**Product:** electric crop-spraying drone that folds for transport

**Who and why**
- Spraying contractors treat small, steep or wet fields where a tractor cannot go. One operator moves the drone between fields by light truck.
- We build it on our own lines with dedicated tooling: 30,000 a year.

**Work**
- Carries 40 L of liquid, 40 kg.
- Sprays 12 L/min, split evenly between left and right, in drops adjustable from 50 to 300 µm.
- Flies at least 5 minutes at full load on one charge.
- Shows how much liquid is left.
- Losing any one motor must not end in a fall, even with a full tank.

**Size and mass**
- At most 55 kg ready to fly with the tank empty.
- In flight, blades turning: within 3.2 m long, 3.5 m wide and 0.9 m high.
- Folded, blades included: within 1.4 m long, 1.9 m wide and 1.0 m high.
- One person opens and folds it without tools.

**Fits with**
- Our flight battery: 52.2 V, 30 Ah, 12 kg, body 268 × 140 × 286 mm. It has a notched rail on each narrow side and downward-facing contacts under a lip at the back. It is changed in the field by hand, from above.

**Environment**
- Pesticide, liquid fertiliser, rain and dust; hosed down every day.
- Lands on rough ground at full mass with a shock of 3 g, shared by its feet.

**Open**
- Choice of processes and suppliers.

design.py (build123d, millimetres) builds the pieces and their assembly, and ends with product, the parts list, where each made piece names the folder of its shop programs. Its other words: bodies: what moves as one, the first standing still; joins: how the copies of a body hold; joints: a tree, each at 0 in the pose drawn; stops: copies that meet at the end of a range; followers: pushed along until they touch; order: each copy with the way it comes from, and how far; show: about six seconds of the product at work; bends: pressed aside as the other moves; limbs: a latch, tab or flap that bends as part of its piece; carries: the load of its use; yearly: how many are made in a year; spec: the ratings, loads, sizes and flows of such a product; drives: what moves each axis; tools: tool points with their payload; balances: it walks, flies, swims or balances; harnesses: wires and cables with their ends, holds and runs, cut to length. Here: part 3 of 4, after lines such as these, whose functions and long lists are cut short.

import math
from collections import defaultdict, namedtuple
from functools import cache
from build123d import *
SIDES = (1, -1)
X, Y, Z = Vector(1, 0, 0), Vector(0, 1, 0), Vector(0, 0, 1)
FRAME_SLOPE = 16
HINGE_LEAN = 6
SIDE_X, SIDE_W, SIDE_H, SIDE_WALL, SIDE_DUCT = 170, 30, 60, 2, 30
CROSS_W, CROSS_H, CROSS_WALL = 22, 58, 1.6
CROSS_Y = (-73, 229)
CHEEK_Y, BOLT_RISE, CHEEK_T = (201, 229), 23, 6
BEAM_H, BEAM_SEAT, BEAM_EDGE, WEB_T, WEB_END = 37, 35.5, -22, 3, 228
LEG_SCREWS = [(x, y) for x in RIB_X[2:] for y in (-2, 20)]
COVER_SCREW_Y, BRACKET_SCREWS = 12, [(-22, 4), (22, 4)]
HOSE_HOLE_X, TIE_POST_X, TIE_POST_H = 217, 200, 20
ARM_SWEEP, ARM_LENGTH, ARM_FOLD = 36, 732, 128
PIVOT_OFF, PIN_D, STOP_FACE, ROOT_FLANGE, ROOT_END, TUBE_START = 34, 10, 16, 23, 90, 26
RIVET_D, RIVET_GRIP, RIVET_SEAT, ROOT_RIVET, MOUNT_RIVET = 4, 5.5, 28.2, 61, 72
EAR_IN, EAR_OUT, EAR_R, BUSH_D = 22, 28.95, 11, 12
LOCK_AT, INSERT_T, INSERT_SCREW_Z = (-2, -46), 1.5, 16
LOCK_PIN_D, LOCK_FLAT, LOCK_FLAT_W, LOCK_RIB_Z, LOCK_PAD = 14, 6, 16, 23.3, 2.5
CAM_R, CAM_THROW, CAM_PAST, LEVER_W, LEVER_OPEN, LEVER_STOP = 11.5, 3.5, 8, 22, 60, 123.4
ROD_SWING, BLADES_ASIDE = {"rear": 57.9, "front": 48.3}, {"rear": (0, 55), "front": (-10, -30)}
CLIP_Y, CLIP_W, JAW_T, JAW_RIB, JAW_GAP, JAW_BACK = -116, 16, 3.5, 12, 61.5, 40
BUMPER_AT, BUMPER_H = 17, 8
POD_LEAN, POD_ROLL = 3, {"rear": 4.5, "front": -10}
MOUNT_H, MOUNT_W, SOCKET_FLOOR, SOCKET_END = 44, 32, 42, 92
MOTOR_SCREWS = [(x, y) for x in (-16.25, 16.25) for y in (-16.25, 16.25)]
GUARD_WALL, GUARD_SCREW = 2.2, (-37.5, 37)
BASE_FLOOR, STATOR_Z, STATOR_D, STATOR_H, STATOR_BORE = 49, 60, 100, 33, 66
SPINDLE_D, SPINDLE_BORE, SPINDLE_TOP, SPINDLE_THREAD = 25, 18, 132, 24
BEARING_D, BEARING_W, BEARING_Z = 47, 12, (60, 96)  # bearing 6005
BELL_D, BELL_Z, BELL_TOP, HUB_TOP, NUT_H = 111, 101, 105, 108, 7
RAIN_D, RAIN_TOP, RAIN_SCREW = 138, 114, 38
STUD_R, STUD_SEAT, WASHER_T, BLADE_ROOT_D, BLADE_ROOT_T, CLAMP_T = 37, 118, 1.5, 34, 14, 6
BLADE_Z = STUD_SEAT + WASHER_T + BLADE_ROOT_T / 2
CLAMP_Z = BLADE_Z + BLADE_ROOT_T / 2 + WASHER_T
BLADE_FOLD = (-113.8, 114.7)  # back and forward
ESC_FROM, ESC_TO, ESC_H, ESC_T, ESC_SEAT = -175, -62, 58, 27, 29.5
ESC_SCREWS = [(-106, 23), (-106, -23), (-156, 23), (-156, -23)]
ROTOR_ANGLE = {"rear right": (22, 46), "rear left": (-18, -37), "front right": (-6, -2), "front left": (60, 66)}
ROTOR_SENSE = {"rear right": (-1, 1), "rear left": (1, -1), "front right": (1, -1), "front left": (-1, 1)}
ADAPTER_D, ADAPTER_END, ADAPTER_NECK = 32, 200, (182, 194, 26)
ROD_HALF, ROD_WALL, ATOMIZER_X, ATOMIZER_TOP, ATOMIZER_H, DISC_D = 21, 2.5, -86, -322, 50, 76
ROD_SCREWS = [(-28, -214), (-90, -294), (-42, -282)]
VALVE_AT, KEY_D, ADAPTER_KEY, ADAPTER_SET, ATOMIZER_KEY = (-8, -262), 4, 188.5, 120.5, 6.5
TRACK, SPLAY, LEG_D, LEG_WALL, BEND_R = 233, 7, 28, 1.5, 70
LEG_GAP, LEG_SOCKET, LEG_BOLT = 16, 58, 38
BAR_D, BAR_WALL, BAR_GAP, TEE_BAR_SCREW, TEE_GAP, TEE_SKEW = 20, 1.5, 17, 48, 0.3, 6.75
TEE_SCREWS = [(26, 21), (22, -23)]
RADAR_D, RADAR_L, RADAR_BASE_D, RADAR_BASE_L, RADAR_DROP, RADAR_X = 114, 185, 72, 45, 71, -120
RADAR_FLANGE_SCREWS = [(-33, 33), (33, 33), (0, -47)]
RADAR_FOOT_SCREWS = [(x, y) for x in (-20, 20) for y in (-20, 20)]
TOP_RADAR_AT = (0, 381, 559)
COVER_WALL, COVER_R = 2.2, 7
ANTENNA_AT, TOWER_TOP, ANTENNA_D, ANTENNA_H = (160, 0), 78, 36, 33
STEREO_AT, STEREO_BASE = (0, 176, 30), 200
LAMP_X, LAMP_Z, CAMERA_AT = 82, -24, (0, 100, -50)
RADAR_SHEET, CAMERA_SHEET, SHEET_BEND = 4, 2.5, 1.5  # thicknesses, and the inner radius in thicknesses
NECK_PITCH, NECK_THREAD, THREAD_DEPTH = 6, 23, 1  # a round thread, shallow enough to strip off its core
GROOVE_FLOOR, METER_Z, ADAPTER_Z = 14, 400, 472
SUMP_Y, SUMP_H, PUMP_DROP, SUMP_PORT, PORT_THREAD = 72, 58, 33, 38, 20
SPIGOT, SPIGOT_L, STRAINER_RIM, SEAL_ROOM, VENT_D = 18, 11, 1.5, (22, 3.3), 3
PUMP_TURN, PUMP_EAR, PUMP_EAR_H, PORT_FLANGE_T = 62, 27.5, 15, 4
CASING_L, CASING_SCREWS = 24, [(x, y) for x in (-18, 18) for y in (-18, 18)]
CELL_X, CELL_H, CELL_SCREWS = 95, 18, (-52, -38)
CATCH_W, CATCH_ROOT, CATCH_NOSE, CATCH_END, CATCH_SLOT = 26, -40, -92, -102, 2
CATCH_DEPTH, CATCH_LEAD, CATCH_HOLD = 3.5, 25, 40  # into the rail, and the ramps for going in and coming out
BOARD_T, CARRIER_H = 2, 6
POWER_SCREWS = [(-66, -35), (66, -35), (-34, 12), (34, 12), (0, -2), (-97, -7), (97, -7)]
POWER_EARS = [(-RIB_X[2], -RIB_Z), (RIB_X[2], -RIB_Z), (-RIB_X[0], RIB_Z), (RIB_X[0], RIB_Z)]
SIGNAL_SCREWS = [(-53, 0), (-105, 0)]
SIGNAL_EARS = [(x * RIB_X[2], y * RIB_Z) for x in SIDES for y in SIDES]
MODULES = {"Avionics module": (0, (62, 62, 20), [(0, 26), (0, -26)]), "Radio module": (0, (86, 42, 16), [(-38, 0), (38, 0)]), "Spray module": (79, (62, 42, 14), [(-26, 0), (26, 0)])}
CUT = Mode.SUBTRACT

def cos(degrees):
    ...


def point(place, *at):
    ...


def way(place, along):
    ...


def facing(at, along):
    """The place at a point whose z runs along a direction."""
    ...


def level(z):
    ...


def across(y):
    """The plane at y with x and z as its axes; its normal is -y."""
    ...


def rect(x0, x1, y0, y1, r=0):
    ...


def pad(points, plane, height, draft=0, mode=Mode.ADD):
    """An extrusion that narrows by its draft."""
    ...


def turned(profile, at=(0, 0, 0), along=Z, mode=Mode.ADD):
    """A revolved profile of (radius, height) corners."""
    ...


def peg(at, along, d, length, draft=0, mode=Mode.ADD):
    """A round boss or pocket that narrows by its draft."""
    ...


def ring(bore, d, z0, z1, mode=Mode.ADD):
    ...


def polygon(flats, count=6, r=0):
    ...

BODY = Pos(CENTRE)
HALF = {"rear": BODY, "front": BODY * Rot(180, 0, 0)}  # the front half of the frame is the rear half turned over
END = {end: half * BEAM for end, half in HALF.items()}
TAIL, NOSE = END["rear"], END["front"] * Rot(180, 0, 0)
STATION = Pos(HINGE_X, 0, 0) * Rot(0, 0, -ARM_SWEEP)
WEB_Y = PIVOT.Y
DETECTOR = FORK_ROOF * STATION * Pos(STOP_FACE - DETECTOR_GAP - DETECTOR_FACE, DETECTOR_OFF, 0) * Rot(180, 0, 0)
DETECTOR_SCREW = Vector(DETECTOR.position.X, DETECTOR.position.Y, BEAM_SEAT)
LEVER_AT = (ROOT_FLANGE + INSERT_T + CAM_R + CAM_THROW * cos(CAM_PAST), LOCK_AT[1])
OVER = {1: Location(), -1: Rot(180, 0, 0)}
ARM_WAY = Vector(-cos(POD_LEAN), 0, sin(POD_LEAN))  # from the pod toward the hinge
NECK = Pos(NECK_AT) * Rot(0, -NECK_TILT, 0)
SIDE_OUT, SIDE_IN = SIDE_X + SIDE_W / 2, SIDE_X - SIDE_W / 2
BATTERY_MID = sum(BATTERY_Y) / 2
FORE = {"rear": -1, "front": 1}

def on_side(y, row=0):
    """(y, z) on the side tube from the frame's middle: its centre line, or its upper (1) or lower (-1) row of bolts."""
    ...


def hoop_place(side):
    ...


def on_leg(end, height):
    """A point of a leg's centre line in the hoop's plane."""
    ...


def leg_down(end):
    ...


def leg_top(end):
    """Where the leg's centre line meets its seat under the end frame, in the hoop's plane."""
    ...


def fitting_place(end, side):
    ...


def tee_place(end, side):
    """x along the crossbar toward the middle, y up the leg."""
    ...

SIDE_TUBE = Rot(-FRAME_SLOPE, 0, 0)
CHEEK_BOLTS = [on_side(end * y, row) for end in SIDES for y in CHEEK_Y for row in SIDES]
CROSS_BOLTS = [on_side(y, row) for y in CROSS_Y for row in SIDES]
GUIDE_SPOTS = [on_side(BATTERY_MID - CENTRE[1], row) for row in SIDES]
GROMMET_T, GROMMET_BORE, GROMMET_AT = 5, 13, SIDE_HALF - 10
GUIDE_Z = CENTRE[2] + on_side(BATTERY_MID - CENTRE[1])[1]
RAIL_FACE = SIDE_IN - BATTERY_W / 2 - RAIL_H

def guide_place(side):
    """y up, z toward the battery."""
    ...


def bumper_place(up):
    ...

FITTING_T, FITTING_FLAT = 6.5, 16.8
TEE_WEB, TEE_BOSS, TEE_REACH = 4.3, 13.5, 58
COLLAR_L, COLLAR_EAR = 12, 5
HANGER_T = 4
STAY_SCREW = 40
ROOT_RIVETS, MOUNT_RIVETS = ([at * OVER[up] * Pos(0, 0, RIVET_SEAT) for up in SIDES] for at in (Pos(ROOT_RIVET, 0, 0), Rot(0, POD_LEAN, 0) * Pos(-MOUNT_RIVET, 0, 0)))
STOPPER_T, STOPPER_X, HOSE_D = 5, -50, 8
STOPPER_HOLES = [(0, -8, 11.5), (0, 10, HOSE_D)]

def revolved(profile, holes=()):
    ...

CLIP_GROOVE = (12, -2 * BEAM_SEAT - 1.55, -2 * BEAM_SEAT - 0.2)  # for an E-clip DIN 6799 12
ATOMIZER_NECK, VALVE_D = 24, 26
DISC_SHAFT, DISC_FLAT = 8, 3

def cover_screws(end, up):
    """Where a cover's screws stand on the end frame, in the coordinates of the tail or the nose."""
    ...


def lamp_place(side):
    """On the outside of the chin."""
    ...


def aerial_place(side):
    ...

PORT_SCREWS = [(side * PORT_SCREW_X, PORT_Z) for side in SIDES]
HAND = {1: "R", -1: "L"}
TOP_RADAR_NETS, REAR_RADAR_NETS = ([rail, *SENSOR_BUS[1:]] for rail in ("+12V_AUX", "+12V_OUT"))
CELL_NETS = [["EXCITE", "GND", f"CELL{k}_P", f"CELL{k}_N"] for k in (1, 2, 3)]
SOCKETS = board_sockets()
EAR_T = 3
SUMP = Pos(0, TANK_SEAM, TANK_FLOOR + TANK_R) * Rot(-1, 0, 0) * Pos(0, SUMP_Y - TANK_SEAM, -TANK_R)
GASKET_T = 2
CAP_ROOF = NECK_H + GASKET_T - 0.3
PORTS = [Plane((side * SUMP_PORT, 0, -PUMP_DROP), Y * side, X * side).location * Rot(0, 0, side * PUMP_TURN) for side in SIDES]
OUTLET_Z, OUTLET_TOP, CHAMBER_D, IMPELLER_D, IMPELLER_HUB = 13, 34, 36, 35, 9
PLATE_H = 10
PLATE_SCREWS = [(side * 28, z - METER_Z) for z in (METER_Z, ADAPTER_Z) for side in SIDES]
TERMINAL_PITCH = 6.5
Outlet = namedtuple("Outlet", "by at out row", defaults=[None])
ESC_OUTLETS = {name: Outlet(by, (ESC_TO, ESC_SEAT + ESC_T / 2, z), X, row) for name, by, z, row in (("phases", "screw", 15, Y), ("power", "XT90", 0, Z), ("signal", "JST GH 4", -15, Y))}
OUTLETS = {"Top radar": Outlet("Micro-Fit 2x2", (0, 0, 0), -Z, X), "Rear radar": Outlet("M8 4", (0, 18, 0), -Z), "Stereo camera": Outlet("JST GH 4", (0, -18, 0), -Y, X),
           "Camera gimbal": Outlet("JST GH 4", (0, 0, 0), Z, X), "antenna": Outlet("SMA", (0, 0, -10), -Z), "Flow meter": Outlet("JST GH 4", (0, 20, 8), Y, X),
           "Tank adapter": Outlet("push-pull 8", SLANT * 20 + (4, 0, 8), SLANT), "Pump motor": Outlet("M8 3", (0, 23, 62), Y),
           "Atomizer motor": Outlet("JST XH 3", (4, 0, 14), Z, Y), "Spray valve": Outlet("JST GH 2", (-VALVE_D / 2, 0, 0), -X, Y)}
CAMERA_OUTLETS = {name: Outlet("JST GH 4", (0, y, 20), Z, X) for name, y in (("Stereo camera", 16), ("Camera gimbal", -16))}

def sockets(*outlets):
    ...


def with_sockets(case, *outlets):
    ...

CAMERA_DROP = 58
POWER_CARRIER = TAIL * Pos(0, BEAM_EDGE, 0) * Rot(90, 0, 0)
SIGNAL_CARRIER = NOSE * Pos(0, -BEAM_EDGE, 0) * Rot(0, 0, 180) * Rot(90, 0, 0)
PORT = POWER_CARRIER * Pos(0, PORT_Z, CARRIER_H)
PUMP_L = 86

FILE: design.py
def make_pump_motor():
    """The sealed can, in which the magnet rotor runs wet."""
    with BuildPart() as motor:
        pad(rect(-23, 23, -23, 23, 6), Plane.XY, 10)
        turned([(0, 10), (22.5, 10), (22.5, 30), (20, 32), (20, PUMP_L - 14), (21.5, PUMP_L - 13), (21.5, PUMP_L, 3), (0, PUMP_L)])
        turned([(0, 0), (3.05, 0), (3.05, 2), (12.1, 2), (12.1, 28.2), (0, 28.2)], mode=CUT)
        for x, y in CASING_SCREWS:
            peg((x, y, 0), Z, 3, 9, mode=CUT)
        peg(OUTLETS["Pump motor"].at, -Y, 12, 5)
        sockets(OUTLETS["Pump motor"])
    return motor.part


def make_pump_rotor():
    with BuildPart() as rotor:
        turned([(0, -8.5), (3, -8.5), (3, 2.1), (12, 2.1), (12, 28.1), (0, 28.1)])
        pad(rect(2.5, 4, -3, 3), level(-8.5), 7.3, mode=CUT)
        peg((0, 0, -8.5), Z, 3, 8.5, mode=CUT)
    return rotor.part


INLET = (33, 0, -36)


def make_atomizer_motor():
    """Its case has a neck for the rod, a hood over the disc and a passage from the hose nipple to the hub."""
    with BuildPart() as motor:
        turned([(0, 14), (14, 14), (14, 10), (ATOMIZER_NECK / 2, 10), (ATOMIZER_NECK / 2, 0), (26, 0, 5), (27, -22), (28, -23), (28, 5 - ATOMIZER_H), (DISC_D / 2 - 2, 2 - ATOMIZER_H), (DISC_D / 2 - 2, -ATOMIZER_H), (0, -ATOMIZER_H)])
        peg(INLET, -X, 9, 8)
        turned([(0, -5.9), (18.1, -5.9), (18.1, -28.1), (DISC_SHAFT / 2 + 0.05, -28.1), (DISC_SHAFT / 2 + 0.05, -ATOMIZER_H), (0, -ATOMIZER_H)], mode=CUT)
        peg(INLET, -X, 6, 24, mode=CUT)
        for side in SIDES:
            peg((0, side * ATOMIZER_NECK / 2, ATOMIZER_KEY), Y * -side, KEY_D, 3, mode=CUT)
        sockets(OUTLETS["Atomizer motor"])
        peg((12, 0, INLET[2]), -Z, 5.5, 20, mode=CUT)
    return motor.part


DISC_DROP = ATOMIZER_H + 10


def make_atomizer_rotor():
    with BuildPart() as rotor:
        turned([(0, -6), (18, -6), (18, -28), (DISC_SHAFT / 2, -28), (DISC_SHAFT / 2, 2.5 - DISC_DROP), (0, 2.5 - DISC_DROP)])
        pad(rect(DISC_FLAT, 5, -4, 4), level(-DISC_DROP), 9.2, mode=CUT)
        peg((0, 0, -DISC_DROP), Z, 3, 11, mode=CUT)
    return rotor.part


def make_spray_valve():
    r = VALVE_D / 2
    body = revolved([(3, -38), (6, -38), (6, -18), (r + 1.5, -18), (r + 1.5, -11.3), (r, -11.3), (r, 11.3), (r + 1.5, 11.3), (r + 1.5, 16), (4.5, 16), (4.5, 20), (3, 20)])
    return with_sockets(body, OUTLETS["Spray valve"])


def make_strainer():
    """A cage; its gauze is left out"""
    with BuildPart() as cage:
        turned([(6.3, 0), (9.15, 0), (9.15, -STRAINER_RIM), (7.5, -STRAINER_RIM), (7.5, -17), (0, -17), (0, -16), (6.3, -16)])
        for turn in (0, 90):
            pad(rect(-8, 8, -3.7, 3.7), level(-3).rotated((0, 0, turn)), -12, mode=CUT)
    return cage.part


def make_vent_valve():
    return revolved([(0, -1.5), (9, -0.5), (9, 0), (VENT_D / 2, 0), (VENT_D / 2, 2.5), (2, 2.5), (1, 5), (0, 5)])


def make_hose_bush():
    return revolved(rect(8.5, 11.04, 0, 6))


def make_web_grommet():
    return revolved([(6.5, 1.5, 1), (9.5, 1.5, 1), (9.5, 0), (8, 0), (8, -WEB_T), (9.5, -WEB_T), (9.5, -WEB_T - 1.5, 1), (6.5, -WEB_T - 1.5, 1)])


def make_clip_bumper():
    return revolved([(0, BUMPER_H), (7, BUMPER_H, 1), (7, 0), (2, 0), (2, -JAW_T), (2.7, -JAW_T), (1.2, -JAW_T - 3), (0, -JAW_T - 3)])


TIE_MOUNT_H = 5


def make_tie_mount():
    with BuildPart() as mount:
        pad(rect(-8, 8, -8, 8, 1.5), Plane.XY, 1.5)
        pad(rect(-3, 3, -4.5, 4.5, 1), Plane.XY, TIE_MOUNT_H)
        pad(rect(-2.6, 2.6, 1.5, 3.5), Plane.YZ.offset(-4), 8, mode=CUT)
    return mount.part


def make_tie_post():
    with BuildPart() as post:
        pad(rect(-4, 4, -4, 4, 1), Plane.XY, TIE_POST_H)
        pad(rect(-2.6, 2.6, TIE_POST_H - 4.5, TIE_POST_H - 2), across(5), 10, mode=CUT)
        peg((0, 0, 0), Z, 3, 7, mode=CUT)
    return post.part


# Standard parts

def screw(kind, d, length):
    """ISO 4762 cap screw, ISO 7380 button head, or pan-head tapping screw."""
    r = d / 2
    with BuildPart() as piece:
        if kind == "TAPPING":
            turned([(0, -length), (0.1 * d, -length), (r, 0.8 * d - length), (r, 0), (0.95 * d, 0), (0.95 * d, 0.48 * d), (0.63 * d, 0.83 * d), (0, 0.83 * d)])
            pad(polygon(0.7 * d), level(0.83 * d), -0.45 * d, mode=CUT)
        else:
            head = {3: 2.75, 4: 3.5, 5: 4.25}[d]
            crown = [(head, 0), (head, 0.9 * d), (head - 0.08 * d, d)] if kind == "ISO4762" else [(0.95 * d, 0), (0.95 * d, 0.08 * d), (0.86 * d, 0.22 * d), (0.42 * d, 0.55 * d)]
            turned([(0, -length), (0.38 * d, -length), (r, 0.12 * d - length), (r, 0), *crown, (0, crown[-1][1])])
            pad(polygon({3: 2.5, 4: 3, 5: 4}[d] if kind == "ISO4762" else 0.5 * d + 0.5), level(crown[-1][1]), -0.55 * crown[-1][1], mode=CUT)
    return piece.part


def nut(d, flats, height, collar=0):
    with BuildPart() as piece:
        pad(polygon(flats), Plane.XY, height)
        if collar:
            peg((0, 0, height), Z, 0.94 * flats, collar, 20)
        peg((0, 0, 0), Z, d, height + collar, mode=CUT)
    return piece.part


def make_rivet():
    r = RIVET_D / 2
    return revolved([(0, 2.4), (r, 1.9), (3.5, 0), (r, 0), (r, -RIVET_GRIP), (3.5, -RIVET_GRIP), (r, -RIVET_GRIP - 1.9), (0, -RIVET_GRIP - 2.4)])


def make_set_screw():
    with BuildPart() as piece:
        turned([(0, 0), (2, 0), (2, -3.5), (1.5, -4), (0, -4)])
        pad(polygon(2), Plane.XY, -1.5, mode=CUT)
    return piece.part


def make_pivot_washer():
    return revolved(rect(4.2, 8, 0, 1.6))


def make_lock_clip():
    with BuildPart() as clip:
        ring(CLIP_GROOVE[0], 23, 0, 1.3)
        pad(rect(0, 12, -5.2, 5.2), Plane.XY, 1.3, mode=CUT)
    return clip.part


ROD_L = 62


def make_lock_rod():
    return revolved([(0, 0), (2.4, 0), (3, -0.6), (3, 0.6 - ROD_L), (2.4, -ROD_L), (0, -ROD_L)])


def o_ring(bore, cord):
    with BuildPart() as seal:
        Torus((bore + cord) / 2, cord / 2)
    return seal.part


def make_pump_seal():
    return o_ring(37, 1.5)


def make_port_seal():
    return o_ring(SPIGOT, 2.5)


FLOAT_SEAL_T, FLOAT_SEAT = 2, -SUMP_H - 1.6


def make_float_seal():
    return revolved(rect(PORT_THREAD / 2, 13.5, 0, FLOAT_SEAL_T))


def make_spindle_nut():
    return nut(SPINDLE_THREAD, 30, NUT_H)


def make_jam_nut():
    return nut(6, 10, 3.2)


def make_panel_nut():
    return nut(12, 18, 6)


# Assembly

PLACES, BODIES, FASTENERS = defaultdict(list), defaultdict(list), {}
ORDER, JOINS, JOINTS, STOPS, BENDS, LIMBS, FOLLOWERS, DRIVES = [], [], [], [], [], [], [], []
AIRFRAME = "airframe"
FLIP = Rot(180, 0, 0)


def place(piece, at, body=AIRFRAME):
    PLACES[piece].append(at)
    BODIES[body].append(f"{piece}-{len(PLACES[piece])}")
    return BODIES[body][-1]


def fit_all(steps, piece, places, come=Z, travel=40, body=AIRFRAME):
    """One step of the order; the copies come from a direction given in the first one's coordinates."""
    names = [place(piece, at, body) for at in places]
    steps.append({"put": names, "from": way(places[0], come), "travel": travel} if steps else {"put": names})
    return names


def fit(steps, piece, at, come=Z, travel=40, body=AIRFRAME):
    return fit_all(steps, piece, [at], come, travel, body)[0]


def fit_group(steps, name, inner, *path, **more):
    steps += [{"group": name, "steps": inner}, {"put": ["@" + name], "path": list(path), **more}]


def fasten(steps, kind, d, length, places, body=AIRFRAME, clear=2):
    size = f"{d}x{length}" if kind == "TAPPING" else f"M{d}x{length}"
    name = {"ISO4762": "Cap screw ", "ISO7380": "Button screw ", "TAPPING": "Tapping screw "}[kind] + size
    FASTENERS[name] = {"bought": f"{kind} {size}"}
    return fit_all(steps, name, places, Z, length + clear, body)


def lock_nuts(steps, d, places, body=AIRFRAME, travel=12):
    FASTENERS[f"Lock nut M{d}"] = {"bought": f"ISO10511 M{d}"}
    return fit_all(steps, f"Lock nut M{d}", places, Z, travel, body)


def hinge(name, on, at, **more):
    """A joint about the z of a place, which moves the body of the same name."""
    JOINTS.append({"name": name, "type": "hinge", "on": on, "moves": name, "at": at.position, "axis": way(at, Z), **more})
    return name


def on_side_tube(x, y, rise):
    return point(BODY, x, *on_side(y)) + Z * (rise / cos(FRAME_SLOPE))


TIE_MOUNTS = {name: Pos(on_side_tube(side * SIDE_X, y, up * SIDE_H / 2)) * SIDE_TUBE * OVER[up]
              for name, side, y, up in (("load cells", -1, 40, 1), ("spray cable rear", 1, 10, -1), ("spray cable front", 1, 130, -1))}
TIE_MOUNTS |= {"hose " + HAND[side]: BODY * Pos(side * 125, *on_side(CROSS_Y[0])) * Pos(0, 0, -CROSS_H / 2) * FLIP * Rot(0, 0, 90) for side in SIDES}


def build_frame():
    fit(ORDER, "Side tube", BODY * Pos(SIDE_X, 0, 0) * SIDE_TUBE)
    crosses = [BODY * Pos(0, *on_side(y)) for y in CROSS_Y]
    fit_all(ORDER, "Cross tube", crosses, -X)
    fit(ORDER, "Side tube", BODY * Pos(-SIDE_X, 0, 0) * SIDE_TUBE, -X)
    for number, side in enumerate(SIDES, 1):
        for fore in FORE.values():
            mouth = BODY * Pos(side * SIDE_X, 0, 0) * SIDE_TUBE * Rot(-90 * fore, 0, 0) * Pos(0, 0, GROMMET_AT - GROMMET_T / 2)
            JOINS.append([fit(ORDER, "Duct grommet", mouth), f"Side tube-{number}", "press"])
    for end in END.values():
        frame = fit(ORDER, "End frame", end, -Y, 80)
        JOINS.extend([fit(ORDER, "Web grommet", end * facing((side * HOSE_HOLE_X, WEB_Y, 0), Y), Z, 12), frame, "snap"] for side in SIDES)
    for side in SIDES:
        bolts = lambda x, spots, out: [BODY * facing((side * x, *spot), X * (side * out)) for spot in spots]
        through = [spot for spot in CHEEK_BOLTS if spot not in CROSS_BOLTS]
        fasten(ORDER, "ISO4762", 5, 45, bolts(SIDE_OUT + CHEEK_T, CHEEK_BOLTS, 1) + bolts(SIDE_OUT, CROSS_BOLTS[:2], 1))
        lock_nuts(ORDER, 5, bolts(SIDE_IN, through, -1))
        fit(ORDER, "Battery guide", guide_place(side))
        fasten(ORDER, "ISO4762", 5, 40, bolts(SIDE_IN - 3, GUIDE_SPOTS, -1))
        lock_nuts(ORDER, 5, bolts(SIDE_OUT, GUIDE_SPOTS, 1))
        for half in HALF.values():
            clip = half * Pos(side * SIDE_OUT, *on_side(CLIP_Y)) * Rot(0, 0, 90 - 90 * side) * Rot(90, 0, 0)
            jaw = fit(ORDER, "Arm clip", clip, X)
            JOINS.extend([fit(ORDER, "Clip bumper", clip * bumper_place(up), Z, 12), jaw, "snap"] for up in SIDES)
            fasten(ORDER, "ISO7380", 5, 45, [clip * facing((-SIDE_W, row * BOLT_RISE, 0), -X) for row in SIDES])  # low heads, beside the tank
            lock_nuts(ORDER, 5, [clip * facing((4.5, row * BOLT_RISE, 0), X) for row in SIDES])
    cells = [crosses[0] * Rot(0, 0, turn) * Pos(CELL_X, 0, CROSS_H / 2) for turn in (0, 180)] + [crosses[1] * Pos(-24, 0, CROSS_H / 2) * Rot(0, 0, 180)]
    for at, tube in zip(TIE_MOUNTS.values(), ("Side tube-2", "Side tube-1", "Side tube-1", "Cross tube-1", "Cross tube-1")):
        JOINS.append([fit(ORDER, "Tie mount", at), tube, "glue"])
    fit_all(ORDER, "Load cell", cells)
    fasten(ORDER, "ISO4762", 4, 20, [cell * Pos(x, 0, 9) for cell in cells for x in CELL_SCREWS])


REAR_BAR = Pos(-tee_place("rear", 1).position.X, 0, 0) * tee_place("rear", 1)
REAR_RADAR = Plane(REAR_BAR.position + (RADAR_X, 0, -RADAR_DROP), Y, X).location

def build_landing_gear():
    for side, numbers in ((1, (4, 1)), (-1, (3, 2))):
        steps, hoop = [], hoop_place(side)
        fit(steps, "Landing hoop", hoop)
        for end, number in zip(FORE, numbers):
            fit(steps, f"Leg fitting {number}", fitting_place(end, side), -Z, 60)
            bolt = hoop * Pos(leg_top(end) + leg_down(end) * LEG_BOLT) * OVER[side]
            fasten(steps, "ISO4762", 5, 40, [bolt * Pos(0, 0, FITTING_FLAT)])
            lock_nuts(steps, 5, [bolt * FLIP * Pos(0, 0, FITTING_FLAT)])
        fit_group(ORDER, f"hoop {numbers[1]}", steps, way(TAIL, Z * -60))
        for end in FORE:
            fasten(ORDER, "ISO4762", 5, 16, [END[end] * Pos(side * x, y, 0) * OVER[FORE[end]] * Pos(0, 0, BEAM_SEAT + FITTING_T) for x, y in LEG_SCREWS], clear=30)
    steps, hanger, stay = [], REAR_RADAR * Pos(0, 0, RADAR_BASE_L) * Rot(0, 180, 0), REAR_RADAR * Pos(0, 0, RADAR_L)
    steps.append({"put": [place("Rear radar", REAR_RADAR), place("Rear radome", REAR_RADAR)]})
    for piece, at, screws in (("Radar hanger", hanger, RADAR_FLANGE_SCREWS), ("Radar stay", stay, [(0, STAY_SCREW)])):
        JOINS.append([fit(steps, piece, at, Z, 60), "Rear crossbar-1", "clamp"])
        fasten(steps, "ISO4762", 4, 12, [at * Pos(x, y, HANGER_T) for x, y in screws])
    fit(steps, "Rear crossbar", REAR_BAR, X, 300)
    for at in (hanger, stay):
        fasten(steps, "ISO4762", 3, 16, [at * facing((COLLAR_EAR - 0.06, RADAR_DROP + 17, COLLAR_L / 2), X)])
        lock_nuts(steps, 3, [at * facing((0.06 - COLLAR_EAR, RADAR_DROP + 17, COLLAR_L / 2), -X)])
    fit_group(ORDER, "rear radar", steps, Y * -100)
    fit(ORDER, "Front crossbar", Pos(-tee_place("front", 1).position.X, 0, 0) * tee_place("front", 1), Z)
    for end in FORE:
        for side in SIDES:
            tee = tee_place(end, side)
            fit(ORDER, "Tee half", tee)
            fit(ORDER, "Tee back", tee * FLIP)
            heads = OVER[side * FORE[end]]
            for spots, z, length in ((TEE_SCREWS, TEE_WEB, 16), ([(TEE_BAR_SCREW, 0)], TEE_BOSS, 35)):
                fasten(ORDER, "ISO4762", 4, length, [tee * Pos(x, y) * heads * Pos(0, 0, z) for x, y in spots])
                lock_nuts(ORDER, 4, [tee * Pos(x, y) * heads * FLIP * Pos(0, 0, z) for x, y in spots])


CAMERA = NOSE * Pos(CAMERA_AT)
STEREO = NOSE * Pos(STEREO_AT)
MODULE_PLACES = {name: SIGNAL_CARRIER * (Pos(0, 0, CARRIER_H + BOARD_T) if name == "Avionics module" else Pos(middle, 0, 0) * FLIP) for name, (middle, _, _) in MODULES.items()}


def build_electronics():
    top, steps = CARRIER_H + BOARD_T, []
    fit(steps, "Power board", POWER_CARRIER * Pos(0, 0, CARRIER_H))
    JOINS.append([fit(steps, "Battery port", PORT, -Z), "Power board-1", "solder"])
    fasten(steps, "ISO7380", 3, 8, [POWER_CARRIER * Pos(x, y, top) for x, y in PORT_SCREWS])
    fit(steps, "Power carrier", POWER_CARRIER, -Z)
    fasten(steps, "TAPPING", 2.9, 8, [POWER_CARRIER * Pos(x, y, top) for x, y in POWER_SCREWS])
    fit_group(ORDER, "power board", steps, way(POWER_CARRIER, Z * 60))
    fasten(ORDER, "ISO4762", 4, 12, [POWER_CARRIER * Pos(x, y, EAR_T) for x, y in POWER_EARS])
    steps = []
    fit(steps, "Signal carrier", SIGNAL_CARRIER)
    fit(steps, "Signal board", SIGNAL_CARRIER * Pos(0, 0, CARRIER_H))
    fasten(steps, "TAPPING", 2.9, 8, [SIGNAL_CARRIER * Pos(x, y, top) for x, y in SIGNAL_SCREWS])
    for name, at in MODULE_PLACES.items():
        fit(steps, name, at)
        fasten(steps, "ISO4762", 3, 16, [at * Pos(x, y, -top) * FLIP for x, y in MODULES[name][2]])
    fit_group(ORDER, "signal board", steps, way(SIGNAL_CARRIER, Z * 60))
    fasten(ORDER, "ISO4762", 4, 12, [SIGNAL_CARRIER * Pos(x, y, EAR_T) for x, y in SIGNAL_EARS])
    for piece, at, sheet in (("Radar bracket", NOSE, RADAR_SHEET), ("Camera bracket", NOSE * Rot(0, 180, 0), CAMERA_SHEET)):
        fit(ORDER, piece, at)
        fasten(ORDER, "ISO4762", 4, 12, [at * Pos(x, -y, BEAM_SEAT + sheet) for x, y in BRACKET_SCREWS])
    ORDER.append({"put": [place("Top radar", Pos(TOP_RADAR_AT)), place("Top radome", Pos(TOP_RADAR_AT))], "from": Z, "travel": 40})
    fasten(ORDER, "ISO7380", 4, 10, [Pos(TOP_RADAR_AT) * Pos(x, y, -RADAR_SHEET) * FLIP for x, y in RADAR_FOOT_SCREWS])
    fit(ORDER, "Stereo camera", STEREO, Y)
    fasten(ORDER, "ISO7380", 4, 10, [STEREO * Pos(side * 22, -8, 13 + RADAR_SHEET) for side in SIDES])
    tilt = hinge("camera tilt", AIRFRAME, CAMERA * facing((0, 0, -CAMERA_DROP), X), range=[-90, 30])
    parts = [place("Camera gimbal", CAMERA), place("Pilot camera", CAMERA * Pos(0, 0, -CAMERA_DROP) * Rot(-HINGE_LEAN, 0, 0), tilt)]
    ORDER.append({"put": parts, "from": way(CAMERA, -Z), "travel": 40})
    fasten(ORDER, "ISO7380", 3, 8, [CAMERA * Pos(side * 18, 0, CAMERA_SHEET) for side in SIDES])
    DRIVES.append({"joint": tilt, "by": parts, "rated": 0.1, "peak": 0.2, "speed": 90})


def build_motor(outer, arm, pod, up):
    """The fixed half goes onto the mount, then the bell with its bearings. Gives the rotor's name and place."""
    fixed, turning = pod * OVER[up], pod * Rot(0, 0, ROTOR_ANGLE[arm][up < 0])
    rotor, at = hinge(f"{arm} {'upper' if up > 0 else 'lower'} rotor", arm, pod * Pos(0, 0, up * 84)), turning * OVER[up]
    steps = []
    base = fit(steps, "Motor base", fixed, body=arm)
    spindle = fit(steps, "Motor spindle", fixed, -Z, 95, arm)
    stator = fit(steps, "Stator", fixed, Z, 80, arm)
    fit_group(outer, rotor + " stator", steps, way(fixed, Z * 30))
    fasten(outer, "ISO4762", 5, 12, [fixed * Pos(x, y, BASE_FLOOR) for x, y in MOTOR_SCREWS], arm)
    steps = []
    bell = fit(steps, "Motor bell", at, body=rotor)
    studs = fit_all(steps, "Blade stud", [at * Pos(side * STUD_R, 0, BELL_Z) * FLIP for side in SIDES], Z, 90, rotor)
    magnets = fit(steps, "Magnet ring", at, -Z, 50, rotor)
    for z, come in zip(BEARING_Z, (-Z, Z)):
        rings = [place("Bearing inner ring", fixed * Pos(0, 0, z), arm), place("Bearing outer ring", fixed * Pos(0, 0, z), rotor)]
        steps.append({"put": rings, "from": way(fixed, come), "travel": 50})
        JOINS.extend([[rings[0], spindle, "press"], [rings[1], bell, "press"]])
        if z == BEARING_Z[0]:
            fit(steps, "Bearing spacer", fixed, Z, 80, arm)
    fit_group(outer, rotor, steps, way(fixed, Z * 80))
    fit(outer, "Spindle nut", fixed * Pos(0, 0, HUB_TOP), Z, 45, arm)
    fit(outer, "Rain disc", at, Z, 50, rotor)
    fasten(outer, "ISO7380", 3, 8, [at * Pos(0, side * RAIN_SCREW, RAIN_TOP) for side in SIDES], rotor)
    JOINS.extend([[spindle, base, "press"], [stator, base, "glue"], [magnets, bell, "glue"], *([stud, bell, "press"] for stud in studs)])
    DRIVES.append({"joint": rotor, "by": [stator, magnets], "rated": 9, "peak": 19, "speed": 15000})
    return rotor, turning


def build_rotor(steps, arm, rotor, turning, up):
    at, sense = turning * OVER[up], ROTOR_SENSE[arm][up < 0]
    studs = lambda z: [at * Pos(side * STUD_R, 0, z) for side in SIDES]
    fit_all(steps, "Blade washer", studs(STUD_SEAT), body=rotor)
    roots = {f"{rotor} blade {k + 1}": turning * Rot(0, 0, 180 * k) * Pos(STUD_R, 0, up * BLADE_Z) for k in range(2)}
    blades = [fit(steps, "Blade CCW" if sense > 0 else "Blade CW", root, Z * up, 32, name) for name, root in roots.items()]
    washers = fit_all(steps, "Blade washer", studs(CLAMP_Z - WASHER_T), body=rotor)
    clamp = fit(steps, "Blade clamp", at * Pos(0, 0, CLAMP_Z), body=rotor)
    lock_nuts(steps, 8, studs(CLAMP_Z + CLAMP_T), rotor)
    for (name, root), piece, washer in zip(roots.items(), blades, washers):
        hinge(name, rotor, root, range=sorted(sense * stop for stop in BLADE_FOLD), holds_by=[washer, piece])
        STOPS.extend({"joint": name, "at": sense * stop, "between": [piece, clamp]} for stop in BLADE_FOLD)


def build_spray_rod(steps, arm, pod):
    fit(steps, "Spray adapter", pod * FLIP, body=arm)
    fit(steps, "Set screw", pod * FLIP * facing((0, ADAPTER_D / 2, ADAPTER_SET), Y), Z, 6, arm)
    fit(steps, "Spray rod", pod * Rot(90, 0, 0), body=arm)
    fit(steps, "Spray valve", pod * Pos(VALVE_AT[0], 0, VALVE_AT[1]), Y, body=arm)
    head = pod * Pos(ATOMIZER_X, 0, ATOMIZER_TOP)
    disc = hinge(arm + " atomizer", arm, head * Pos(0, 0, -30))
    parts = [place("Atomizer motor", head, arm), place("Atomizer rotor", head, disc)]
    steps.append({"put": parts, "from": way(pod, Y), "travel": 60})
    fit(steps, "Spray disc", head * Pos(0, 0, -DISC_DROP), -Z, body=disc)
    fasten(steps, "ISO7380", 3, 8, [head * Pos(0, 0, -DISC_DROP) * FLIP], disc)
    DRIVES.append({"joint": disc, "by": parts, "rated": 0.08, "peak": 0.2, "speed": 72000})


Arm = namedtuple("Arm", "name end side root tube pod")


def arm_places(end, side):
    root = END[end] * Rot(0, 90 - 90 * side, 0) * STATION
    tube = root * Pos(ARM_LENGTH, 0, 0) * OVER[-FORE[end] * side] * Rot(side * POD_ROLL[end], 0, 0)
    return Arm(f"{end} {'right' if side > 0 else 'left'}", end, side, root, tube, tube * Rot(0, -POD_LEAN, 0))


ARMS = [arm_places(end, side) for end in FORE for side in SIDES]


def blades_folded(arm):
    """Joint values that lay each rotor's blades together, clear of the other arm and the legs."""
    pose = {}
    for deck, angle, aside in zip(("upper", "lower"), ROTOR_ANGLE[arm.name], BLADES_ASIDE[arm.end]):
        rotor, square = f"{arm.name} {deck} rotor", math.copysign(90, angle)
        pose |= {rotor: square + arm.side * aside - angle, rotor + " blade 1": square, rotor + " blade 2": -square}
    return pose


def ready_to_fold(arm):
    return blades_folded(arm) | {arm.name + " lock lever": -LEVER_OPEN, arm.name + " lock rod": -ROD_SWING[arm.end]}


def build_arm(arm):
    name, root, pod, steps = arm.name, arm.root, arm.pod, []
    upright = OVER[-FORE[arm.end] * arm.side]
    corner = root * STATION.inverse()
    post = corner * Pos(TIE_POST_X, WEB_Y - WEB_T, 0) * Rot(90, 0, 0)
    fit(ORDER, "Arm detector", corner * DETECTOR, X, 60)
    fasten(ORDER, "ISO7380", 3, 12, [corner * Pos(DETECTOR_SCREW)])
    fit(ORDER, "Tie post", post, Z, 80)
    fasten(ORDER, "ISO7380", 3, 8, [post * Pos(0, 0, -WEB_T) * FLIP])
    partner = next(other for other in ARMS if other.side == arm.side and other is not arm)
    first = ready_to_fold(partner) | {partner.name: ARM_FOLD} if arm.end == "rear" else blades_folded(partner)
    number = len(PLACES["Arm tube"]) + 1
    # The lever holds the arm open and the clip holds it folded; only the first is named
    hinge(name, AIRFRAME, root * Pos(0, PIVOT_OFF, 0), range=[0, ARM_FOLD], holds_by=[f"Lock lever-{number}", f"Lock insert-{number}"], after=ready_to_fold(arm) | first)
    tube = fit(steps, "Arm tube", root, body=name)
    JOINS.append([fit(steps, "Tube stopper", arm.tube * Plane.YZ.offset(STOPPER_X - STOPPER_T / 2).location, body=name), tube, "press"])
    for piece, at, come, travel in (("Arm root", root, -X, 80), ("Controller bracket", arm.tube, X, 140), ("Motor mount", pod, -ARM_WAY, 60)):
        JOINS.append([fit(steps, piece, at, come, travel, name), tube, "glue"])
    for at in [root * spot for spot in ROOT_RIVETS] + [pod * spot for spot in MOUNT_RIVETS]:
        JOINS.append([fit(steps, "Rivet", at, Z, 12, name), tube, "stake"])
    if arm.end == "rear":
        JOINS.append([fit(steps, "Hose bush", pod * Pos(0, 0, -MOUNT_H), -Z, 12, name), f"Motor mount-{number}", "press"])
    for up in SIDES:
        JOINS.append([fit(steps, "Pivot bush", root * Pos(0, PIVOT_OFF, 0) * OVER[up] * Pos(0, 0, EAR_OUT), Z, 20, name), f"Arm root-{number}", "press"])
    seat = root * Plane((ROOT_FLANGE, LOCK_AT[1], 0), Y, X).location
    insert = fit(steps, "Lock insert", seat, -X, 30, name)
    fasten(steps, "ISO7380", 3, 8, [seat * Pos(0, side * INSERT_SCREW_Z, INSERT_T) for side in SIDES], name)
    for up in SIDES:
        fit(steps, "Speed controller", arm.tube * OVER[up], Y, body=name)
        fasten(steps, "ISO4762", 3, 16, [arm.tube * OVER[up] * facing((x, ESC_SEAT + 10, z), Y) for x, z in ESC_SCREWS], name)
    for up in SIDES:
        build_rotor(steps, name, *build_motor(steps, name, pod, up), up)
    fit(steps, "Spindle cap", pod, body=name)
    if arm.end == "rear":
        build_spray_rod(steps, name, pod)
    else:
        fit(steps, "Spindle cap", pod * FLIP, body=name)
    fit_group(ORDER, name, steps, X * (arm.side * 60))
    bolt = root * Pos(0, PIVOT_OFF, 0) * upright
    fit(ORDER, "Pivot bolt", bolt * Pos(0, 0, BEAM_SEAT), Z, 90)
    fit(ORDER, "Pivot washer", bolt * FLIP * Pos(0, 0, BEAM_SEAT), Z, 16)
    lock_nuts(ORDER, 8, [bolt * FLIP * Pos(0, 0, BEAM_SEAT + 1.6)])
    lever = name + " lock lever"
    rod = hinge(name + " lock rod", AIRFRAME, root * Pos(*LOCK_AT), range=[-ROD_SWING[arm.end], 0], after={lever: -LEVER_OPEN})
    pin = root * Pos(*LOCK_AT) * upright * Pos(0, 0, BEAM_SEAT)
    fit(ORDER, "Lock pin", pin, Z, 80, rod)
    fit(ORDER, "Lock clip", pin * Pos(0, 0, CLIP_GROOVE[1]) * Rot(0, 0, 180), -X, 20, rod)
    fit(ORDER, "Jam nut", root * Pos(LOCK_AT[0] + LOCK_FLAT, LOCK_AT[1]) * Rot(0, 90, 0), -Y, 20, rod)
    fit(ORDER, "Lock rod", root * facing((LEVER_AT[0] + 5.5, LOCK_AT[1], 0), X), Z, ROD_L + 4, rod)
    steps = []
    handle = fit(steps, "Lock lever", root * Pos(*LEVER_AT), body=lever)
    fit(steps, "Lock barrel", root * Pos(*LEVER_AT), Z, 30, rod)
    fit_group(ORDER, lever, steps, way(root, X * 24), way(root, Y * -40))
    lock_nuts(ORDER, 6, [root * facing((LOCK_AT[0] - LOCK_FLAT, LOCK_AT[1], 0), -X)], rod)
    hinge(lever, rod, root * Pos(*LEVER_AT), range=[-LEVER_STOP, 0], holds_by=[handle, insert])
    STOPS.extend([{"joint": name, "at": 0, "between": [f"Arm root-{number}", f"End frame-{1 + (arm.end == 'front')}"]}, {"joint": lever, "at": 0, "between": [handle, tube]},
                  {"joint": lever, "at": -LEVER_STOP, "between": [handle, f"Lock rod-{number}"]}])
    clip = 1 + (arm.end == "front") + 2 * (arm.side < 0)
    BENDS.extend([f"Clip bumper-{2 * clip - k}", tube] for k in (0, 1))
    STOPS.append({"joint": name, "at": ARM_FOLD, "between": [tube, f"Arm clip-{clip}"]})


METER_PLATE = Pos(0, GROOVE_FLOOR, METER_Z) * Rot(90, 0, 0)
METER, TANK_ADAPTER = (METER_PLATE * Pos(0, z - METER_Z, PLATE_H) for z in (METER_Z, ADAPTER_Z))


def build_tank():
    outer = []
    tank = fit(outer, "Tank", NECK)
    JOINS.extend([fit(outer, piece, at, come), tank, "weld"] for piece, at, come in (("Sump", SUMP, -Z), ("Meter plate", METER_PLATE, Z)))
    for piece in ("Float seal", "Level float"):
        fit(outer, piece, SUMP * Pos(0, 0, FLOAT_SEAT), -Z, 95)
    fit(outer, "Flow meter", METER)
    fit(outer, "Tank adapter", TANK_ADAPTER)
    fasten(outer, "TAPPING", 3.5, 9.5, [METER_PLATE * Pos(x, y, PLATE_H + 2.5) for x, y in PLATE_SCREWS])
    for name, port in zip(("right pump", "left pump"), PORTS):
        casing = SUMP * port
        motor, steps = casing * Pos(0, 0, CASING_L), []
        parts = [place("Pump motor", motor), place("Pump rotor", motor, hinge(name, AIRFRAME, motor * Pos(0, 0, 15)))]
        steps.append({"put": parts})
        impeller = motor * Pos(0, 0, -1.5) * FLIP
        fit(steps, "Impeller", impeller, body=name)
        fasten(steps, "ISO7380", 3, 8, [impeller * Pos(0, 0, IMPELLER_HUB)], name)
        fit(steps, "Pump seal", motor * Pos(0, 0, -0.6), -Z)
        fit(steps, "Pump casing", casing, -Z)
        fasten(steps, "ISO4762", 3, 20, [casing * Pos(x, y, OUTLET_Z - 3) * FLIP for x, y in CASING_SCREWS])
        fit(steps, "Port seal", casing * Pos(0, 0, -SEAL_ROOM[1] / 2), -Z)
        JOINS.append([fit(outer, "Strainer", casing * Pos(0, 0, -SPIGOT_L - 0.2)), "Sump-1", "press"])
        fit_group(outer, name, steps, way(casing, Z * 20), Z * -60)
        fasten(outer, "ISO4762", 3, 25, [casing * Pos(side * PUMP_EAR, 0, PUMP_EAR_H) for side in SIDES])
        lock_nuts(outer, 3, [casing * Pos(side * PUMP_EAR, 0, 0.18 - PORT_FLANGE_T) * FLIP for side in SIDES], travel=6.2)
        DRIVES.append({"joint": name, "by": parts, "rated": 0.1, "peak": 0.2, "speed": 54000})
    steps = []
    cap = fit(steps, "Tank cap", NECK, body="filler cap")
    gasket = fit(steps, "Cap gasket", NECK * Pos(0, 0, CAP_ROOF - GASKET_T), -Z, body="filler cap")
    JOINS.extend([[gasket, cap, "press"], [fit(steps, "Vent valve", NECK * Pos(0, 0, CAP_ROOF - 2), -Z, body="filler cap"), cap, "snap"]])
    fit_group(outer, "filler cap", steps, way(NECK, Z * 4 * NECK_PITCH), lead=NECK_PITCH, at=NECK.position)
    hinge("filler cap", AIRFRAME, NECK * Pos(0, 0, NECK_THREAD), type="screw", pitch=NECK_PITCH, range=[0, 1440], comes_out=True, holds_by=[gasket, tank])
    fit_group(ORDER, "tank", outer, Z * 500)
    JOINS.extend([tank, f"Load cell-{k}", "rests"] for k in (1, 2, 3))


ANTENNAS = [TAIL * Pos(side * ANTENNA_AT[0], ANTENNA_AT[1], TOWER_TOP) for side in SIDES]
AERIALS = [NOSE * aerial_place(side) for side in SIDES]
LAMPS = [NOSE * lamp_place(side) for side in SIDES]


def close_up():
    for arm in ARMS:
        for up in SIDES:
            fit(ORDER, "Pod guard", arm.pod * OVER[up], Y, 100, arm.name)
            fasten(ORDER, "ISO7380", 4, 10, [arm.pod * OVER[up] * facing((GUARD_SCREW[0], MOUNT_W + GUARD_WALL, z * GUARD_SCREW[1]), Y) for z in SIDES], arm.name)
        if arm.end == "rear":
            fit(ORDER, "Spray rod lid", arm.pod * Rot(-90, 0, 0), body=arm.name)
            fasten(ORDER, "TAPPING", 3.5, 30, [arm.pod * facing((x, ROD_HALF, z), Y) for x, z in ROD_SCREWS], arm.name)
    for piece, end, up, at, fitted in (("Tail top", "rear", 1, TAIL, {"Positioning antenna": ANTENNAS}), ("Tail bottom", "rear", -1, TAIL, {}),
                                       ("Nose bottom", "front", -1, NOSE, {"Lamp": LAMPS, "Radio antenna": AERIALS}), ("Nose top", "front", 1, NOSE, {})):
        steps = []
        fit(steps, piece, at)
        for unit, spots in fitted.items():
            for spot in spots:
                fit(steps, unit, spot)
                fit(steps, "Panel nut", spot * FLIP * Pos(0, 0, COVER_WALL), Z, 12)
        fit_group(ORDER, piece.lower(), steps, *{"Tail bottom": [way(at, Z * -20), way(at, Y * -6), way(at, (0, -50, -100))], "Nose top": [Z * 240]}.get(piece, [way(at, Z * (up * 110))]))
        fasten(ORDER, "ISO7380", 4, 10, [at * Pos(spot) * OVER[up] * Pos(0, 0, COVER_WALL) for spot in cover_screws(end, up)])


def build_battery():
    at = Pos(0, BATTERY_MID, 0)
    fit(ORDER, "Battery", at, Z, 340, "battery")
    for number, side in enumerate(SIDES, 1):
        name, guide, half = f"battery catch {HAND[side]}", f"Battery guide-{number}", (CATCH_W + CATCH_SLOT) / 2
        LIMBS.append({"name": name, "of": guide, "box": [[-half, CATCH_END - CATCH_SLOT / 2, -1], [half, CATCH_ROOT - CATCH_SLOT, RAIL_FACE + CATCH_DEPTH + 1]],
                      "at": point(guide_place(side), 0, CATCH_ROOT - CATCH_SLOT, 1.5), "axis": way(guide_place(side), X), "range": [0, 6]})
        FOLLOWERS.append({"joint": name, "between": [name, "Battery-1"], "toward": -1})
    JOINTS.append({"name": "battery", "type": "slide", "on": AIRFRAME, "moves": "battery", "at": point(at, 0, 0, GUIDE_Z), "axis": Z, "range": [0, 340], "comes_out": True})


build_frame()
build_landing_gear()
build_electronics()
for each in ARMS:
    build_arm(each)
close_up()
build_tank()
build_battery()

# Wiring and hoses
#
# VBAT      battery, 52.2 V, 240 A in loaded hover: port, power board, one plug for each arm, 30 A to each speed controller, 34 A in each phase.
#           The battery's button, switch and fuse cut all of it.
# AUX_DISC  _R, _L: VBAT behind a 3.15 A fuse each, by the rear arms' harnesses: 2 A to each atomizer. Atomizers and pumps carry their own drivers.
# AUX_R, _L VBAT behind a 3.15 A fuse each, by the frame looms and the spray cable: 2 A to each pump.
# AUX_NOSE  VBAT behind a 4 A fuse, by the right frame loom: 1.3 A to the signal board's two converters, each behind a 2 A fuse.
# +12V      the first converter, 5 A: 2.1 A to modules and cameras. Nothing outside the nose hangs on it.
# +12V_AUX  the second converter, 5 A: 2.9 A to the top radar and +12V_OUT.
# +12V_OUT  +12V_AUX behind a 2.5 A fuse: rear radar and arm detectors; valves and lamps through low-side switches. The left frame loom takes it aft.
# Each speed controller has a throttle line and reports on its side's CAN bus; radars, radio and spray module share a third bus.
# Each hose end has a compression nut, which is not drawn

HARNESSES = []
COLOURS = {"VBAT": "red", "AUX": "red", "EXCITE": "red", "GND": "black", "+12V": "orange", "CANH": "yellow", "CANL": "green", "LOWER": "grey", "VALVE": "blue", "DISC": "violet", "OPEN": "brown"}
DETECTOR_LEADS = {"rear right": 212, "rear left": 202, "front right": 248, "front left": 222}
HOSE = {"kind": "white PU hose 8x6", "d": HOSE_D}


def where(copy):
    piece, number = copy.rsplit("-", 1)
    return PLACES[piece][int(number) - 1]


def on_unit(copy, outlet):
    at = where(copy)
    return {"on": copy, "by": outlet.by, "at": point(at, outlet.at), "out": way(at, outlet.out), **({"row": way(at, outlet.row)} if outlet.row else {})}


def lead(copy, at, out, by="lead"):
    return on_unit(copy, Outlet(by, at, Vector(out).normalized()))


def on_board(name, **more):
    return {"board": SOCKETS[name].board + "-1", "ref": SOCKETS[name].ref, "keyed": "colour", **more}


def colour(net):
    return COLOURS.get(net.split("_")[0], "white")


def wires(start, end, nets, size, amps, pins=None, to_pins=None):
    """One wire for each net; pins count from 1 unless they are given."""
    return [[net, f"{start}.{pins[k] if pins else k + 1}", f"{end}.{to_pins[k] if to_pins else k + 1}", f"{size} silicone {colour(net)}", amps] for k, net in enumerate(nets)]


def cable(start, end, nets, section, amps, first_pin=1, **more):
    cores = [[net, str(first_pin + k), str(k + 1), colour(net), amps if colour(net) in ("red", "black", "orange") else 0.01] for k, net in enumerate(nets)]
    return {"kind": f"{len(nets)}x{section} PUR cable", "from": start, "to": end, "cores": cores, **more}


def harness(name, after, ends, runs, **more):
    HARNESSES.append({"name": name, "after": after, "ends": ends, "runs": runs, **more})


def covered(cover, *via):
    return {"via": list(via), "cover": cover}


def by_frame(end, side, *spots):
    return [point(END[end], side * x, y, z) for x, y, z in spots]


def through(at, *spots):
    return [point(at, spot) for spot in spots]


def tie(copy, at, along):
    return {"tie": copy, "at": at, "along": along}


POWER_PLUG = {"by": "AS150"}


def inline_plug(side, out):
    """Where a front arm's power lead meets its extension."""
    return {"at": by_frame("front", side, (122, -98, 22))[0], "out": way(END["front"], Y * out), "row": way(END["front"], Z), **POWER_PLUG}


def wire_arm(number, arm):
    end, side, name = arm.end, arm.side, arm.name.capitalize()
    frame, nets = lambda *spots: by_frame(end, side, *spots), SOCKETS[end + " arm", side].nets
    ends = {"signal": on_board((end + " arm", side))}
    if end == "rear":
        ends["power"] = on_board(("rear power", side), **POWER_PLUG)
        runs = [covered("sleeve", "power", 225, *frame((62, -92, -18), (98, -92, -14), (122, -52, -10), (150, -18, -8)), "post"),
                ["signal", 135, *frame((112, -60, -26), (130, -50, -20), (150, -24, -14)), "post"]]
    else:
        ends["power"] = inline_plug(side, -1) | {"mates": f"Frame loom {HAND[side]}.extension"}
        runs = [covered("sleeve", "power", 235, *frame((110, -140, 4), (112, -118, -16), (135, -60, -14), (160, -14, -8)), "post"),
                ["signal", 170, *frame((100, -70, 8), (135, -45, -2), (160, -16, -2)), "post"]]
    runs.append(covered("braid", "post", 790, *through(arm.root, (40, 0, 0), (200, 0, 12), (360, 0, -12), (520, 0, 12)), "stopper"))
    listed = []
    for deck, (k, up) in zip(("upper", "lower"), enumerate(SIDES)):
        motor, at = 2 * number - 1 + k, arm.tube * OVER[up]
        for what, length in (("power", 85), ("signal", 100)):
            ends[f"{deck} {what}"] = on_unit(f"Speed controller-{motor}", ESC_OUTLETS[what]) | {"keyed": "label"}
            runs.append(["stopper", length, point(at, -19, 22, ESC_OUTLETS[what].at[2] - up * 3), f"{deck} {what}"])
        pins = [k + 1, 3, 4, 5]
        listed += wires("power", deck + " power", ["VBAT", "GND"], "AWG12", 30) + wires("signal", deck + " signal", [nets[pin - 1] for pin in pins], "AWG26", 0.05, pins)
        terminals = on_unit(f"Speed controller-{motor}", ESC_OUTLETS["phases"]) | {"pitch": TERMINAL_PITCH, "amps": 100, "mm2": 6}
        harness(f"{name} {deck} phases", f"Spindle nut-{motor}", {"motor": lead(f"Stator-{motor}", (8, 42, STATOR_Z - 4), -Z), "esc": terminals},
                [["motor", 90, point(at, -6, 43, 20), "esc"]], wires=[[phase, f"motor.{k}", f"esc.{k}", "AWG12 silicone black", 34] for k, phase in enumerate("UVW", 1)])
    holds = {"post": tie(f"Tie post-{number}", frame((TIE_POST_X, WEB_Y - WEB_T - TIE_POST_H - 6.8, 0))[0], X * side),
             "stopper": {"by": f"Tube stopper-{number}", "at": point(arm.tube, STOPPER_X, *STOPPER_HOLES[0][:2]), "along": way(arm.tube, X)}}
    if end == "rear":
        ends |= {"atomizer": on_unit(f"Atomizer motor-{number}", OUTLETS["Atomizer motor"]), "valve": on_unit(f"Spray valve-{number}", OUTLETS["Spray valve"])}
        spindle = lambda y: through(arm.pod, (-14, y, -18), (-4, y, -50), (-4, y, -130), (-4, 1.4 * y, -ADAPTER_END), (-22, 2 * y, -230))
        runs += [covered("twisted", "stopper", 365, *spindle(-3.5), point(arm.pod, -60, 0, -258), "atomizer"), covered("twisted", "stopper", 315, *spindle(3.5), point(arm.pod, -40, 4, -250), "valve")]
        listed += wires("signal", "atomizer", nets[5:8], "AWG22", 2, [6, 7, 8]) + wires("signal", "valve", nets[8:], "AWG26", 0.35, [9, 10])
    harness(name + " arm", f"Pivot bolt-{number}", ends, runs, holds=holds, wires=listed)
    socket, over = SOCKETS[end + " detector", side], side * 19
    x = abs(socket.at[0])
    harness(name + " detector", f"Tie post-{number}", {"board": on_board((end + " detector", side)), "sensor": lead(f"Arm detector-{number}", (-4, 3.5, 8), Y)},
            [covered("sleeve", "sensor", DETECTOR_LEADS[arm.name], *frame((208, 4, over), (185, 4, over), (145, 6, over), (133, -25, 0), (112, -52, FORE[end] * 8), (x + 8, -62, FORE[end] * 22)), "board")],
            wires=wires("board", "sensor", socket.nets, "AWG26", 0.02))


def wire_frame(number, side):
    """What runs from tail to nose inside a side tube."""
    rear, front = (lambda *spots, end=end: by_frame(end, side, *spots) for end in FORE)
    link, duct = SOCKETS["rear link", side].nets, way(SIDE_TUBE, Y)
    ends = {"power": on_board(("front power", side), **POWER_PLUG), "extension": inline_plug(side, 1) | {"mates": ARMS[number + 1].name.capitalize() + " arm.power"},
            "tail": on_board(("rear link", side)), "nose": on_board(("front link", side)),
            "antenna": on_unit(f"Positioning antenna-{number}", OUTLETS["antenna"]), "radio": lead("Radio module-1", (side * -30, 8, 16), (-side, 0, 0.5))}
    grommets = {"rear": f"Duct grommet-{2 * number - 1}", "front": f"Duct grommet-{2 * number}"}
    holds = {end: {"by": copy, "at": point(where(copy), 0, 0, GROMMET_T / 2), "along": duct} for end, copy in grommets.items()}
    runs = [covered("braid", "rear", round(2 * GROMMET_AT), "front"),
            ["power", 305, *rear((30, -104, -8), (90, -108, 10), (122, -60, 14), (155, -28, 14)), "rear"], ["front", 138, *front((158, -25, 14), (135, -55, 20)), "extension"],
            ["tail", 185, *rear((88, -68, -2), (112, -54, 6), (150, -24, 10)), "rear"], ["front", 198, *front((152, -24, 8), (125, -52, -4), (90, -72, -14)), "nose"],
            ["antenna", 163, *rear((160, -18, 41), (150, -46, 34), (160, -28, 18)), "rear"], ["front", 188, *front((160, -4, 10), (120, 0, 8), (70, 6, 8)), "radio"]]
    cables = [{"kind": "RG178 coax", "d": 1.8, "from": "radio", "to": "antenna"}]
    if side < 0:
        down = way(hoop_place(side), leg_down("rear"))
        ends |= {"radar": on_unit("Rear radar-1", OUTLETS["Rear radar"]), "radar plug": on_board("rear radar")}
        holds |= {f"leg {h}": tie("Landing hoop-2", point(hoop_place(side), on_leg("rear", h) + Z * (LEG_D / 2 + 2.6)), -down) for h in (330, 470)}
        runs += [["radar", 185, REAR_RADAR.position + (-52, 30, 60), "leg 330", 149, "leg 470", 223, *rear((152, -31, -50), (152, -29, -15), (162, -10, 8)), "rear"],
                 ["front", 168, *front((156, -28, 20), (140, -62, 14), (118, -68, 14)), "radar plug"]]
        cables.append(cable("radar plug", "radar", REAR_RADAR_NETS, 0.25, 0.35))
    listed = wires("power", "extension", ["VBAT", "GND"], "AWG8", 60) + wires("tail", "nose", link[:3], "AWG22", 3.3) + wires("tail", "nose", link[3:], "AWG26", 0.35, range(4, 11), range(4, 11))
    harness(f"Frame loom {HAND[side]}", "@signal board", ends, runs, holds=holds, wires=listed, cables=cables)


def wire_nose():
    for number, side in enumerate(SIDES, 1):
        front = lambda *spots: by_frame("front", side, *spots)
        harness(f"Lamp {HAND[side]}", "@nose bottom", {"board": on_board(("lamp", side)), "lamp": lead(f"Lamp-{number}", (0, 0, -10), -Z)},
                [covered("twisted", "board", 130, *front((90, -100, -12)), "lamp")], wires=wires("board", "lamp", SOCKETS["lamp", side].nets, "AWG24", 0.45))
        ends = {"radio": lead("Radio module-1", (side * -30, -8, 16), (-side, 0, 0.5)), "antenna": on_unit(f"Radio antenna-{number}", OUTLETS["antenna"])}
        harness(f"Radio coax {HAND[side]}", "@nose bottom", ends, [["radio", 265, *front((70, 6, -10), (118, 2, -14), (134, -25, -16), (112, -60, 0), (72, -96, 20)), "antenna"]],
                cables=[{"kind": "RG178 coax", "d": 1.8, "from": "radio", "to": "antenna"}])
    harness("Top radar", "Top radar-1", {"board": on_board("top radar"), "radar": on_unit("Top radar-1", OUTLETS["Top radar"])},
            [covered("twisted", "board", 95, point(NOSE, -28, 76, 26), "radar")], wires=wires("board", "radar", TOP_RADAR_NETS, "AWG22", 1))
    for (camera, outlet), length in zip(CAMERA_OUTLETS.items(), (110, 65)):
        harness(camera, camera + "-1", {"avionics": on_unit("Avionics module-1", outlet) | {"keyed": "length"}, "camera": on_unit(camera + "-1", OUTLETS[camera])},
                [covered("twisted", "avionics", length, "camera")], wires=wires("avionics", "camera", ["+12V", "GND", "VIDEO_P", "VIDEO_N"], "AWG26", 0.35))


def on_mount(name, d):
    """A tie round a bundle of that diameter and one of the frame's tie mounts."""
    at = TIE_MOUNTS[name]
    return tie(f"Tie mount-{list(TIE_MOUNTS).index(name) + 1}", point(at, 0, 0, TIE_MOUNT_H + d / 2 + 0.3), way(at, Y))


def wire_load_cells():
    ends = {"board": on_board("load cells", fitted_in_place=True)} | {f"cell {k}": lead(f"Load cell-{k}", (-45, y, 4.5), out) for k, y, out in ((1, -7, (-1, -0.6, 0)), (2, 7, (1, 0.6, 0)), (3, -7, (1, -0.4, 0)))}
    holds = {"rear": {"at": point(where("Load cell-2"), 25, 15, 2), "along": -X}, "tube": on_mount("load cells", 5.2),
             "front": {"at": by_frame("front", -1, (HOSE_HOLE_X, WEB_Y + 6, 0))[0], "along": way(END["front"], -Y)}}
    runs = [["cell 1", 173, point(where("Load cell-1"), -CELL_X, -17, 0), "rear"], ["cell 2", 73, "rear"], ["rear", 172, on_side_tube(-SIDE_X, -60, 38), "tube", 240, on_side_tube(-205, 170, 24), "front"],
            ["cell 3", 365, *by_frame("front", -1, (100, 44, -40), (146, 84, -57), (170, 92, -61), (192, 92, -59), (210, 72, -24)), "front"],
            ["front", 275, *by_frame("front", -1, (206, -4, 16), (182, -17, 21), (158, -34, 20), (135, -66, 6), (70, -78, 14)), "board"]]
    harness("Load cells", "@signal board", ends, runs, holds=holds, cables=[cable("board", f"cell {k + 1}", nets, 0.08, 0.02, 4 * k + 1, d=2.6) for k, nets in enumerate(CELL_NETS)])
